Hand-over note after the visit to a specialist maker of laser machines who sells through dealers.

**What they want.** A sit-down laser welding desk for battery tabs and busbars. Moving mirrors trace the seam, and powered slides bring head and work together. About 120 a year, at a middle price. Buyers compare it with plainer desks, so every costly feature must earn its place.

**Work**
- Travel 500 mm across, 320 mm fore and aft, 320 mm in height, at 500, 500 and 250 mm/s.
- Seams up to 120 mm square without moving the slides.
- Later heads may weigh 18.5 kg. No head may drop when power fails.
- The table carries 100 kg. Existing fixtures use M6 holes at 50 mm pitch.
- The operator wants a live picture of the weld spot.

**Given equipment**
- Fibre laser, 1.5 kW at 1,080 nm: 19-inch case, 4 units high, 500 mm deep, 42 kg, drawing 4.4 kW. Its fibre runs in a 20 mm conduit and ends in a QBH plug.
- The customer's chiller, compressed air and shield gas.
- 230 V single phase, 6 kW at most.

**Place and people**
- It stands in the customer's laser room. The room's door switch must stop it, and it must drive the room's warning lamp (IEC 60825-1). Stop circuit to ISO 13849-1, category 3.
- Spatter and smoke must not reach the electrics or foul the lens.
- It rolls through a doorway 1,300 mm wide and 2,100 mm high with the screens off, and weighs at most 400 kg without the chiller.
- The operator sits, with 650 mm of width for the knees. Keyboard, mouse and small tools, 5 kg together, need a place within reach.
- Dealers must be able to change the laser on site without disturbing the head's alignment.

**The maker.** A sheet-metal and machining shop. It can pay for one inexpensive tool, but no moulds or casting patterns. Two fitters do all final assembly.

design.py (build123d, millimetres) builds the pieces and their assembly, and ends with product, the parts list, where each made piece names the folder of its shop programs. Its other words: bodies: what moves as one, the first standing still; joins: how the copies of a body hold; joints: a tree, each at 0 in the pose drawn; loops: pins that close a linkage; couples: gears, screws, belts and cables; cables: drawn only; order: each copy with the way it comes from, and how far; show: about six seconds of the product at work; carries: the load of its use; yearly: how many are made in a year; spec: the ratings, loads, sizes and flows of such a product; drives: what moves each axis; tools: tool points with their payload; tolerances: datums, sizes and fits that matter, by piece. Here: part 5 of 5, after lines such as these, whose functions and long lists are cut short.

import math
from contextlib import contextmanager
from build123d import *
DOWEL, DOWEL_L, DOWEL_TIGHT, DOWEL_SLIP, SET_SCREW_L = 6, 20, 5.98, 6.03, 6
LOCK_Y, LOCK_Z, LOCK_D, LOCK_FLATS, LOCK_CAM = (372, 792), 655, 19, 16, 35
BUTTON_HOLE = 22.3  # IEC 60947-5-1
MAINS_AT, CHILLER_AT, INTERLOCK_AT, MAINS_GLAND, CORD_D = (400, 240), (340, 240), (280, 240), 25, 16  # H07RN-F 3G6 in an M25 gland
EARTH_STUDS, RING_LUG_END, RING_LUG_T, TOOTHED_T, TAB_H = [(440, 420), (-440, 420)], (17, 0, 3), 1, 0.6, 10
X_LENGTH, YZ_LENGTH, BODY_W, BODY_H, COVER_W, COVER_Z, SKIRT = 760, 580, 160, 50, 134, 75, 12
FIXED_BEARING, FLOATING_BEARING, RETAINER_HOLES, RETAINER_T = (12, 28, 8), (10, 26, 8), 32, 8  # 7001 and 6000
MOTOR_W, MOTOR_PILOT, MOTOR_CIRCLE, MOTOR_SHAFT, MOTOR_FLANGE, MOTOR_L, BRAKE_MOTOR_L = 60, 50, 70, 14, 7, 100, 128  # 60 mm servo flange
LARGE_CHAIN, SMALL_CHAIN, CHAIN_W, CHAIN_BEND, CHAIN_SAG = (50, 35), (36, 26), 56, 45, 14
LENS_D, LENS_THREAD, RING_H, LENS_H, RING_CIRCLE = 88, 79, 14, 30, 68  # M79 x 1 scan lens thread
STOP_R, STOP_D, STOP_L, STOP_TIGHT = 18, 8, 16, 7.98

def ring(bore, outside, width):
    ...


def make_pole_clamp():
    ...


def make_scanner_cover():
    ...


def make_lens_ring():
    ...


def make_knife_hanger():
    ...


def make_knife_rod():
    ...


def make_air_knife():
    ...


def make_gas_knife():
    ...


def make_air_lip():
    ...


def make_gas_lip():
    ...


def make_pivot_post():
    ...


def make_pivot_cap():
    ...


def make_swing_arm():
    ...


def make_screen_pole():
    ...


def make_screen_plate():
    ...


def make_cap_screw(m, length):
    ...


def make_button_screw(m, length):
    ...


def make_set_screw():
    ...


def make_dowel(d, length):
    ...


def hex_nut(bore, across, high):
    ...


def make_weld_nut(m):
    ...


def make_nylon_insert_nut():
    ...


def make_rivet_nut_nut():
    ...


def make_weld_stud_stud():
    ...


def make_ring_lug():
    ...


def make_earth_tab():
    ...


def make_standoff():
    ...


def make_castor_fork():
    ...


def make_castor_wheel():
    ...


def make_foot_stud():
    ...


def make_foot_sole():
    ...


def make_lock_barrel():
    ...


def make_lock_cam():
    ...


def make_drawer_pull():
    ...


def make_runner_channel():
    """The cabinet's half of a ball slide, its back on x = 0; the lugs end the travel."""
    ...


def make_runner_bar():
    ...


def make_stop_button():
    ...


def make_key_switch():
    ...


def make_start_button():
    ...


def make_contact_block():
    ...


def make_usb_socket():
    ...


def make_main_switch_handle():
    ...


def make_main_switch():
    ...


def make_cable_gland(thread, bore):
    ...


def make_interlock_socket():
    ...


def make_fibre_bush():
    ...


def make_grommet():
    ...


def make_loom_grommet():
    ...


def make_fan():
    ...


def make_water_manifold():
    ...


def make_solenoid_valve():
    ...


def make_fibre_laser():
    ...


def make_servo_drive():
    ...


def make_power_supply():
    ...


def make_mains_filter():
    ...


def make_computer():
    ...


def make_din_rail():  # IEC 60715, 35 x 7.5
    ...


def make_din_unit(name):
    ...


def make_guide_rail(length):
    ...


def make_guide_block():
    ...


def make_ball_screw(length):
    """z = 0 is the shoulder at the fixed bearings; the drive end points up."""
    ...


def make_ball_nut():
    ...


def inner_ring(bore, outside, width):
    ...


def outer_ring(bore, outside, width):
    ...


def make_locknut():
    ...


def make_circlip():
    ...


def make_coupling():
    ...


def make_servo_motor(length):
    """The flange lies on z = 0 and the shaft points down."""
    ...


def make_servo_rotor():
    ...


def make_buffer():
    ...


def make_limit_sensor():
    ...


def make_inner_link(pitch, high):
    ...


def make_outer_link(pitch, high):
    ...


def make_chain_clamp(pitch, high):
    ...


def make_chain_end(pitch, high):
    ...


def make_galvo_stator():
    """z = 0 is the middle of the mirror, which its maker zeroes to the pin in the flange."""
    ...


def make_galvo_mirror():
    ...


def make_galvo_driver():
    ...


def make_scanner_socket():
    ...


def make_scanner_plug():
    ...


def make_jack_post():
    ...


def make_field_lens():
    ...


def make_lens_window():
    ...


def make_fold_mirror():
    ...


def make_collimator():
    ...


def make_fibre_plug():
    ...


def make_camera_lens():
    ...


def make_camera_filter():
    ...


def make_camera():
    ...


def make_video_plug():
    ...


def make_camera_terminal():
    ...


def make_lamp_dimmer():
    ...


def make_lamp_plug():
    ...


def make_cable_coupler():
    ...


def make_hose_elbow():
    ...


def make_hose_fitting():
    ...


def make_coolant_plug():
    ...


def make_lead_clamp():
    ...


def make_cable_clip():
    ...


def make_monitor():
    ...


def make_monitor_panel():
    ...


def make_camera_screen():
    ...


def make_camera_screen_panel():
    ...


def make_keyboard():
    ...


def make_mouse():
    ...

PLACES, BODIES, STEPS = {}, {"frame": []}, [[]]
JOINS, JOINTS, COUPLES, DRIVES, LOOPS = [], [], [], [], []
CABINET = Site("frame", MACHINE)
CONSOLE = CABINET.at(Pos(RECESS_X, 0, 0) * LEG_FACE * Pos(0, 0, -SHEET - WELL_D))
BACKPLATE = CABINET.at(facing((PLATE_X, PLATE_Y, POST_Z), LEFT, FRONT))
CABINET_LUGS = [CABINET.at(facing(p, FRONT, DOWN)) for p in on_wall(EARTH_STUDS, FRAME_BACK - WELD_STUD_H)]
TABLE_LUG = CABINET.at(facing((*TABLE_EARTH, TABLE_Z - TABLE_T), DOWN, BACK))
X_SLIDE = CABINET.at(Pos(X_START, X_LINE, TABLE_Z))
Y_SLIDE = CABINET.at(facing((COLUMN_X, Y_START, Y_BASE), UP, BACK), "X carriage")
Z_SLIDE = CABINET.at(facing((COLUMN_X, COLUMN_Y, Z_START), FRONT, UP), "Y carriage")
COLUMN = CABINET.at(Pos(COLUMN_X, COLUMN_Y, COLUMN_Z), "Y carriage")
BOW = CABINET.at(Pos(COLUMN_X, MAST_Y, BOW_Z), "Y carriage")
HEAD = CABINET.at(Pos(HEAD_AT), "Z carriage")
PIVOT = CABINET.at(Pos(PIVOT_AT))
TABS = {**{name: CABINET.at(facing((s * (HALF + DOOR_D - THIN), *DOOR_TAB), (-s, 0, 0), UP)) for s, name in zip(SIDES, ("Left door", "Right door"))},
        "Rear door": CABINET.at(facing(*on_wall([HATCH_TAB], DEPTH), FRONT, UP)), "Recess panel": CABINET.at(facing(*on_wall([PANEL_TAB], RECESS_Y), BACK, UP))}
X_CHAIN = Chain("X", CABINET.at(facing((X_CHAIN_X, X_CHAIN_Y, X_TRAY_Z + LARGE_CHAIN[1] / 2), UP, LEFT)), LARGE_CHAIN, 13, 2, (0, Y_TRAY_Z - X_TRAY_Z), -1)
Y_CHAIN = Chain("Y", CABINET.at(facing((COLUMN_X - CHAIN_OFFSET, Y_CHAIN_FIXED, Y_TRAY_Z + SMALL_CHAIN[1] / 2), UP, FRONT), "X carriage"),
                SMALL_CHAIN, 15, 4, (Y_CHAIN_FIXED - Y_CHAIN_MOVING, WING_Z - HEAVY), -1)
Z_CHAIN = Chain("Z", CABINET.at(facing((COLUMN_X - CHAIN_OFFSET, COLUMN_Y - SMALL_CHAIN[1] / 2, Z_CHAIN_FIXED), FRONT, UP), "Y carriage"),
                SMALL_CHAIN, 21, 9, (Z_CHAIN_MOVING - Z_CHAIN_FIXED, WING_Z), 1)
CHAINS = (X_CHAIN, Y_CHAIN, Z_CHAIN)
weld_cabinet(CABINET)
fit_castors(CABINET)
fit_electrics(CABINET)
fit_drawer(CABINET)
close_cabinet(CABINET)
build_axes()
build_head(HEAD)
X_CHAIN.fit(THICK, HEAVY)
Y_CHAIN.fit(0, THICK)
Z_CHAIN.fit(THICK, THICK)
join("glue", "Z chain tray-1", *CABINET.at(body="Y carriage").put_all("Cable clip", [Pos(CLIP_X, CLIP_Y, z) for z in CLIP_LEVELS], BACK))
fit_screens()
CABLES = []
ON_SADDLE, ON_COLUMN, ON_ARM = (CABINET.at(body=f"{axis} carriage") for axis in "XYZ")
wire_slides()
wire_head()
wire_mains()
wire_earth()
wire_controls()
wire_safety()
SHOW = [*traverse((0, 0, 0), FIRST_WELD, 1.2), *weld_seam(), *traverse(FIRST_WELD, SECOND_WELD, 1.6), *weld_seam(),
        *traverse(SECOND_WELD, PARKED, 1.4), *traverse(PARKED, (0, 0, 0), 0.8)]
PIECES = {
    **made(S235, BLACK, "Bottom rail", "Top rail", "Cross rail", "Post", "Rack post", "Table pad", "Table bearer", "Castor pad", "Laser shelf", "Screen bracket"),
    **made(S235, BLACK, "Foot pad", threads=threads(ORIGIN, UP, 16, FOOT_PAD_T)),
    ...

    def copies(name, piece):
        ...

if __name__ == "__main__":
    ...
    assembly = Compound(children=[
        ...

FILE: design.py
        *copies("Scanner cover", make_scanner_cover()),  # Scanner cover
        *copies("Lens ring", make_lens_ring()),  # Lens ring
        *copies("Knife hanger", make_knife_hanger()),  # Knife hanger
        *copies("Knife rod", make_knife_rod()),  # Knife rod
        *copies("Air knife", make_air_knife()),  # Air knife
        *copies("Air lip", make_air_lip()),  # Air lip
        *copies("Gas knife", make_gas_knife()),  # Gas knife
        *copies("Gas lip", make_gas_lip()),  # Gas lip
        *copies("Pivot post", make_pivot_post()),  # Pivot post
        *copies("Swing arm", make_swing_arm()),  # Swing arm
        *copies("Pivot cap", make_pivot_cap()),  # Pivot cap
        *copies("Screen pole", make_screen_pole()),  # Screen pole
        *copies("Screen plate", make_screen_plate()),  # Screen plate
        *copies("Pole clamp", make_pole_clamp()),  # Pole clamp
        *copies("Castor fork", make_castor_fork()),  # Castor fork
        *copies("Castor wheel", make_castor_wheel()),  # Castor wheel
        *copies("Foot stud", make_foot_stud()),  # Foot stud
        *copies("Foot sole", make_foot_sole()),  # Foot sole
        *copies("Foot locknut", hex_nut(16, 24, 8)),  # Foot locknut
        *copies("Servo drive", make_servo_drive()),  # Servo drive
        *copies("Control supply", make_power_supply()),  # Control supply
        *copies("Scanner supply", make_power_supply()),  # Scanner supply
        *copies("Mains filter", make_mains_filter()),  # Mains filter
        *copies("DIN rail", make_din_rail()),  # DIN rail
        *copies("Circuit breaker", make_din_unit("Circuit breaker")),  # Circuit breaker
        *copies("Drive breaker", make_din_unit("Drive breaker")),  # Drive breaker
        *copies("Contactor", make_din_unit("Contactor")),  # Contactor
        *copies("Safety relay", make_din_unit("Safety relay")),  # Safety relay
        *copies("Terminal row", make_din_unit("Terminal row")),  # Terminal row
        *copies("Screen supply", make_din_unit("Screen supply")),  # Screen supply
        *copies("Standoff", make_standoff()),  # Standoff
        *copies("Computer", make_computer()),  # Computer
        *copies("Fibre laser", make_fibre_laser()),  # Fibre laser
        *copies("Water manifold", make_water_manifold()),  # Water manifold
        *copies("Solenoid valve", make_solenoid_valve()),  # Solenoid valve
        *copies("Cable gland", make_cable_gland(22, 14)),  # Cable gland
        *copies("Mains gland", make_cable_gland(MAINS_GLAND, 18)),  # Mains gland
        *copies("Mains gland nut", hex_nut(MAINS_GLAND, 32, 6)),  # Mains gland nut
        *copies("Interlock socket", make_interlock_socket()),  # Interlock socket
        *copies("Panel nut", hex_nut(22, 27, 5)),  # Panel nut
        *copies("Main switch handle", make_main_switch_handle()),  # Main switch handle
        *copies("Main switch", make_main_switch()),  # Main switch
        *copies("Grommet", make_grommet()),  # Grommet
        *copies("Loom grommet", make_loom_grommet()),  # Loom grommet
        *copies("Fibre bush", make_fibre_bush()),  # Fibre bush
        *copies("Cable clip", make_cable_clip()),  # Cable clip
        *copies("Lead clamp", make_lead_clamp()),  # Lead clamp
        *copies("Legend ring", ring(BUTTON_HOLE, 40, 1)),  # Legend ring
        *copies("Emergency stop button", make_stop_button()),  # Emergency stop button
        *copies("Contact block", make_contact_block()),  # Contact block
        *copies("Key switch", make_key_switch()),  # Key switch
        *copies("Start button", make_start_button()),  # Start button
        *copies("USB socket", make_usb_socket()),  # USB socket
        *copies("Drawer slide channel", make_runner_channel()),  # Drawer slide channel
        *copies("Drawer slide bar", make_runner_bar()),  # Drawer slide bar
        *copies("Drawer pull", make_drawer_pull()),  # Drawer pull
        *copies("Cam lock", make_lock_barrel()),  # Cam lock
        *copies("Cam lock nut", hex_nut(LOCK_D, 22, 3)),  # Cam lock nut
        *copies("Lock cam", make_lock_cam()),  # Lock cam
        *copies("Fan", make_fan()),  # Fan
        *copies("Panel screw", make_button_screw(4, 10)),  # Panel screw
        *copies("Long guide rail", make_guide_rail(X_LENGTH)),  # Long guide rail
        *copies("Long rail block", make_guide_block()),  # Long rail block
        *copies("Limit sensor", make_limit_sensor()),  # Limit sensor
        *copies("X ball screw", make_ball_screw(X_LENGTH)),  # X ball screw
        *copies("X ball nut", make_ball_nut()),  # X ball nut
        *copies("Fixed bearing outer ring", outer_ring(*FIXED_BEARING)),  # Fixed bearing outer ring
        *copies("Fixed bearing inner ring", inner_ring(*FIXED_BEARING)),  # Fixed bearing inner ring
        *copies("Buffer", make_buffer()),  # Buffer
        *copies("Dowel", make_dowel(DOWEL, DOWEL_L)),  # Dowel
        *copies("Stop pin", make_dowel(STOP_D, STOP_L)),  # Stop pin
        *copies("Bearing locknut", make_locknut()),  # Bearing locknut
        *copies("Coupling", make_coupling()),  # Coupling
        *copies("Servo motor", make_servo_motor(MOTOR_L)),  # Servo motor
        *copies("Servo motor rotor", make_servo_rotor()),  # Servo motor rotor
        *copies("Floating bearing outer ring", outer_ring(*FLOATING_BEARING)),  # Floating bearing outer ring
        *copies("Floating bearing inner ring", inner_ring(*FLOATING_BEARING)),  # Floating bearing inner ring
        *copies("Circlip", make_circlip()),  # Circlip
        *copies("Short guide rail", make_guide_rail(YZ_LENGTH)),  # Short guide rail
        *copies("Short rail block", make_guide_block()),  # Short rail block
        *copies("Y ball screw", make_ball_screw(YZ_LENGTH)),  # Y ball screw
        *copies("Y ball nut", make_ball_nut()),  # Y ball nut
        *copies("Z ball screw", make_ball_screw(YZ_LENGTH)),  # Z ball screw
        *copies("Z ball nut", make_ball_nut()),  # Z ball nut
        *copies("Brake motor", make_servo_motor(BRAKE_MOTOR_L)),  # Brake motor
        *copies("Brake motor rotor", make_servo_rotor()),  # Brake motor rotor
        *copies("Dichroic mirror", make_fold_mirror()),  # Dichroic mirror
        *copies("Camera mirror", make_fold_mirror()),  # Camera mirror
        *copies("Galvo motor", make_galvo_stator()),  # Galvo motor
        *copies("Galvo rotor and mirror", make_galvo_mirror()),  # Galvo rotor and mirror
        *copies("Set screw", make_set_screw()),  # Set screw
        *copies("Galvo driver", make_galvo_driver()),  # Galvo driver
        *copies("Scanner socket", make_scanner_socket()),  # Scanner socket
        *copies("Field lens", make_field_lens()),  # Field lens
        *copies("Lens window", make_lens_window()),  # Lens window
        *copies("Scanner plug", make_scanner_plug()),  # Scanner plug
        *copies("Jack post", make_jack_post()),  # Jack post
        *copies("Collimator", make_collimator()),  # Collimator
        *copies("Fibre plug", make_fibre_plug()),  # Fibre plug
        *copies("Camera lens", make_camera_lens()),  # Camera lens
        *copies("Camera filter", make_camera_filter()),  # Camera filter
        *copies("Camera", make_camera()),  # Camera
        *copies("Video plug", make_video_plug()),  # Video plug
        *copies("Camera terminal", make_camera_terminal()),  # Camera terminal
        *copies("Lamp dimmer", make_lamp_dimmer()),  # Lamp dimmer
        *copies("Lamp plug", make_lamp_plug()),  # Lamp plug
        *copies("Cable coupler", make_cable_coupler()),  # Cable coupler
        *copies("Toothed washer", ring(5.3, 10, TOOTHED_T)),  # Toothed washer
        *copies("Toothed washer M4", ring(4.3, 8, TOOTHED_T)),  # Toothed washer M4
        *copies("Earth stud", make_button_screw(5, 8)),  # Earth stud
        *copies("Earth nut", hex_nut(5, 8, 4.7)),  # Earth nut
        *copies("Ring lug", make_ring_lug()),  # Ring lug
        *copies("Earth tab", make_earth_tab()),  # Earth tab
        *copies("Weld stud", make_weld_stud_stud()),  # Weld stud
        *copies("Weld nut M3", make_weld_nut(3)),  # Weld nut M3
        *copies("Weld nut M4", make_weld_nut(4)),  # Weld nut M4
        *copies("Rivet nut", make_rivet_nut_nut()),  # Rivet nut
        *copies("Lock nut", make_nylon_insert_nut()),  # Lock nut
        *copies("Hose elbow", make_hose_elbow()),  # Hose elbow
        *copies("Hose fitting", make_hose_fitting()),  # Hose fitting
        *copies("Coolant plug", make_coolant_plug()),  # Coolant plug
        *copies("Large chain inner link", make_inner_link(*LARGE_CHAIN)),  # Large chain inner link
        *copies("Large chain outer link", make_outer_link(*LARGE_CHAIN)),  # Large chain outer link
        *copies("Large chain end", make_chain_end(*LARGE_CHAIN)),  # Large chain end
        *copies("Large chain cable clamp", make_chain_clamp(*LARGE_CHAIN)),  # Large chain cable clamp
        *copies("Small chain inner link", make_inner_link(*SMALL_CHAIN)),  # Small chain inner link
        *copies("Small chain outer link", make_outer_link(*SMALL_CHAIN)),  # Small chain outer link
        *copies("Small chain end", make_chain_end(*SMALL_CHAIN)),  # Small chain end
        *copies("Small chain cable clamp", make_chain_clamp(*SMALL_CHAIN)),  # Small chain cable clamp
        *copies("Thrust washer", ring(20.2, 27, 1)),  # Thrust washer
        *copies("Wave washer", ring(21, 36, 0.8)),  # Wave washer
        *copies("Monitor", make_monitor()),  # Monitor
        *copies("Monitor panel", make_monitor_panel()),  # Monitor panel
        *copies("Camera screen", make_camera_screen()),  # Camera screen
        *copies("Camera screen panel", make_camera_screen_panel()),  # Camera screen panel
        *copies("Keyboard", make_keyboard()),  # Keyboard
        *copies("Mouse", make_mouse()),  # Mouse
        *copies("Button screw M3x10", make_button_screw(3, 10)),  # Button screw M3x10
        *copies("Button screw M3x6", make_button_screw(3, 6)),  # Button screw M3x6
        *copies("Button screw M3x8", make_button_screw(3, 8)),  # Button screw M3x8
        *copies("Button screw M4x10", make_button_screw(4, 10)),  # Button screw M4x10
        *copies("Button screw M4x12", make_button_screw(4, 12)),  # Button screw M4x12
        *copies("Button screw M4x14", make_button_screw(4, 14)),  # Button screw M4x14
        *copies("Button screw M4x6", make_button_screw(4, 6)),  # Button screw M4x6
        *copies("Button screw M4x8", make_button_screw(4, 8)),  # Button screw M4x8
        *copies("Button screw M5x12", make_button_screw(5, 12)),  # Button screw M5x12
        *copies("Button screw M5x16", make_button_screw(5, 16)),  # Button screw M5x16
        *copies("Button screw M5x20", make_button_screw(5, 20)),  # Button screw M5x20
        *copies("Cap screw M3x16", make_cap_screw(3, 16)),  # Cap screw M3x16
        *copies("Cap screw M4x16", make_cap_screw(4, 16)),  # Cap screw M4x16
        *copies("Cap screw M4x20", make_cap_screw(4, 20)),  # Cap screw M4x20
        *copies("Cap screw M5x16", make_cap_screw(5, 16)),  # Cap screw M5x16
        *copies("Cap screw M5x20", make_cap_screw(5, 20)),  # Cap screw M5x20
        *copies("Cap screw M5x25", make_cap_screw(5, 25)),  # Cap screw M5x25
        *copies("Cap screw M6x20", make_cap_screw(6, 20)),  # Cap screw M6x20
        *copies("Cap screw M6x30", make_cap_screw(6, 30)),  # Cap screw M6x30
        *copies("Cap screw M8x12", make_cap_screw(8, 12)),  # Cap screw M8x12
        *copies("Cap screw M8x16", make_cap_screw(8, 16)),  # Cap screw M8x16
        *copies("Cap screw M8x25", make_cap_screw(8, 25)),  # Cap screw M8x25
    ])

product = {
    "name": "Galvo laser welding workstation, three-axis Cartesian robot",
    "yearly": 120,
    "pieces": PIECES,
    "bodies": BODIES,
    "joins": JOINS,
    # X, Y and Z: the controller's ranges; limit sensors and buffers stand beyond them. A detent in its slides keeps the drawer shut.
    # Slow zones: 41 before each end a sensor makes the motion card drop to 100 mm/s, which takes 17; from there a limit trip stops a slide in 1 of the 3.5 to its buffers.
    # Mirrors: each has its whole swing; the scan card keeps the spot inside the lens's field, a circle of 190.
    "joints": JOINTS,
    "couples": COUPLES,
    "loops": LOOPS,
    "drives": DRIVES,
    # The head is the payload: the arm is designed for heads of 18.5 kg, about 14 more than this one.
    "tools": [{"on": "Field lens-1", "at": HEAD.point((0, 0, 3 - RING_H - LENS_H)), "payload_kg": 14}],
    "carries": [{"on": ["Table-1"], "newtons": 1000}],
    "tolerances": {"together": [["X slide body", "Table"], ["Y slide body", "Saddle"], ["Z slide body", "Column"]]},
    # Rails
    #   230 V, 32 A: mains cord (3 x 6 mm2), M25 gland, main switch, C32 breaker, filter and terminals, all in 6 mm2.
    #     Terminals fused at 4 A feed the computer (0.4 A), the control and scanner supplies (0.8 A each) and the screen supply (0.3 A).
    #   230 V switched: two contactors in series, to the laser (19 A, 4 mm2) and through a C10 breaker to the three servo drives (2.5 A each, 3 x 1 mm2).
    #   Earth: the cord's core has a weld stud to itself. A second stud feeds the earth terminals, and these the backplate, the table, the laser and each unit's third core.
    #     Each door and panel has a push-on lead to the floor sheet; the slides are earthed by their motors' fourth cores, the chain trays by toothed washers.
    #   24 V, 6.5 A: control supply, to the IO board (fused at 2 A), the safety relay and the fans' terminals.
    #   +15 and -15 V, 5 A: scanner supply, straight into the scanner cable; only that cable's signal tail goes on to the scan card.
    #   12 V, 5 A: screen supply, a 3 mm lead to each screen. At the small screen a splitter feeds camera and lamp dimmer by the pair in the camera's lead.
    # Loads
    #   X, Y and Z motors, 2.8 A and 8.4 A peak, X and Y limited to 4.2 A: a servo drive each, 7 mm cable (4 x 0.5 mm2, screened); X direct, Y by the X chain, Z by the X and Y chains.
    #     Each drive's own braking resistor takes what its motor gives back, most of all when Z lowers a heavy head.
    #   Their encoders: the same drives, 6 mm cable beside each motor's. All cables in the chains are TPE chain cables for bends of 5 diameters; the tightest gets 5.6.
    #   Z brake, 24 V 0.3 A: IO board J3, a 4 mm cable of its own beside the motor's. J3 is fed through the safety relay.
    #   Two limit and two slow-down sensors a slide, the latter in parallel on the home input: IO board J6 to J8, one 3 mm cable a slide.
    #   Air and gas valves, 0.13 A each: J4 and J5. Two fans, 0.17 A each: 24 V terminals, 3 mm leads.
    #   Galvanometers and their encoders: the driver in the scanner, 2 mm leads; XY2-100 and supply come in the 7 mm cable through all three chains.
    #   Camera: its 5 mm coaxial lead runs through all three chains straight to the small screen. Monitor: the computer, 9 mm video cable.
    # Stop circuit, ISO 13849 category 3
    #   Stop button, key switch and the room's door (the socket at the back, IEC 60825-1) open both channels of the safety relay; the start button resets it. 5 mm cables.
    #   At once the relay opens the laser's interlock, gives the drives their quick stop and lets the Z brake close.
    #   After 0.2 s it takes the drives' torque off and drops both contactors. Their mirror contacts lie in its feedback loop, so a welded one bars the reset.
    #   The socket's third pair lights the room's warning lamp while the relay is closed.
    #   Both flow switches and the chiller's alarm lie in series in the laser's coolant interlock; J9 feeds that loop and reads it.
    "cables": CABLES,
    "order": STEPS[0],
    "show": SHOW,
    "spec": {"grams": 348000, "volts": 230, "watts": 6000},
}
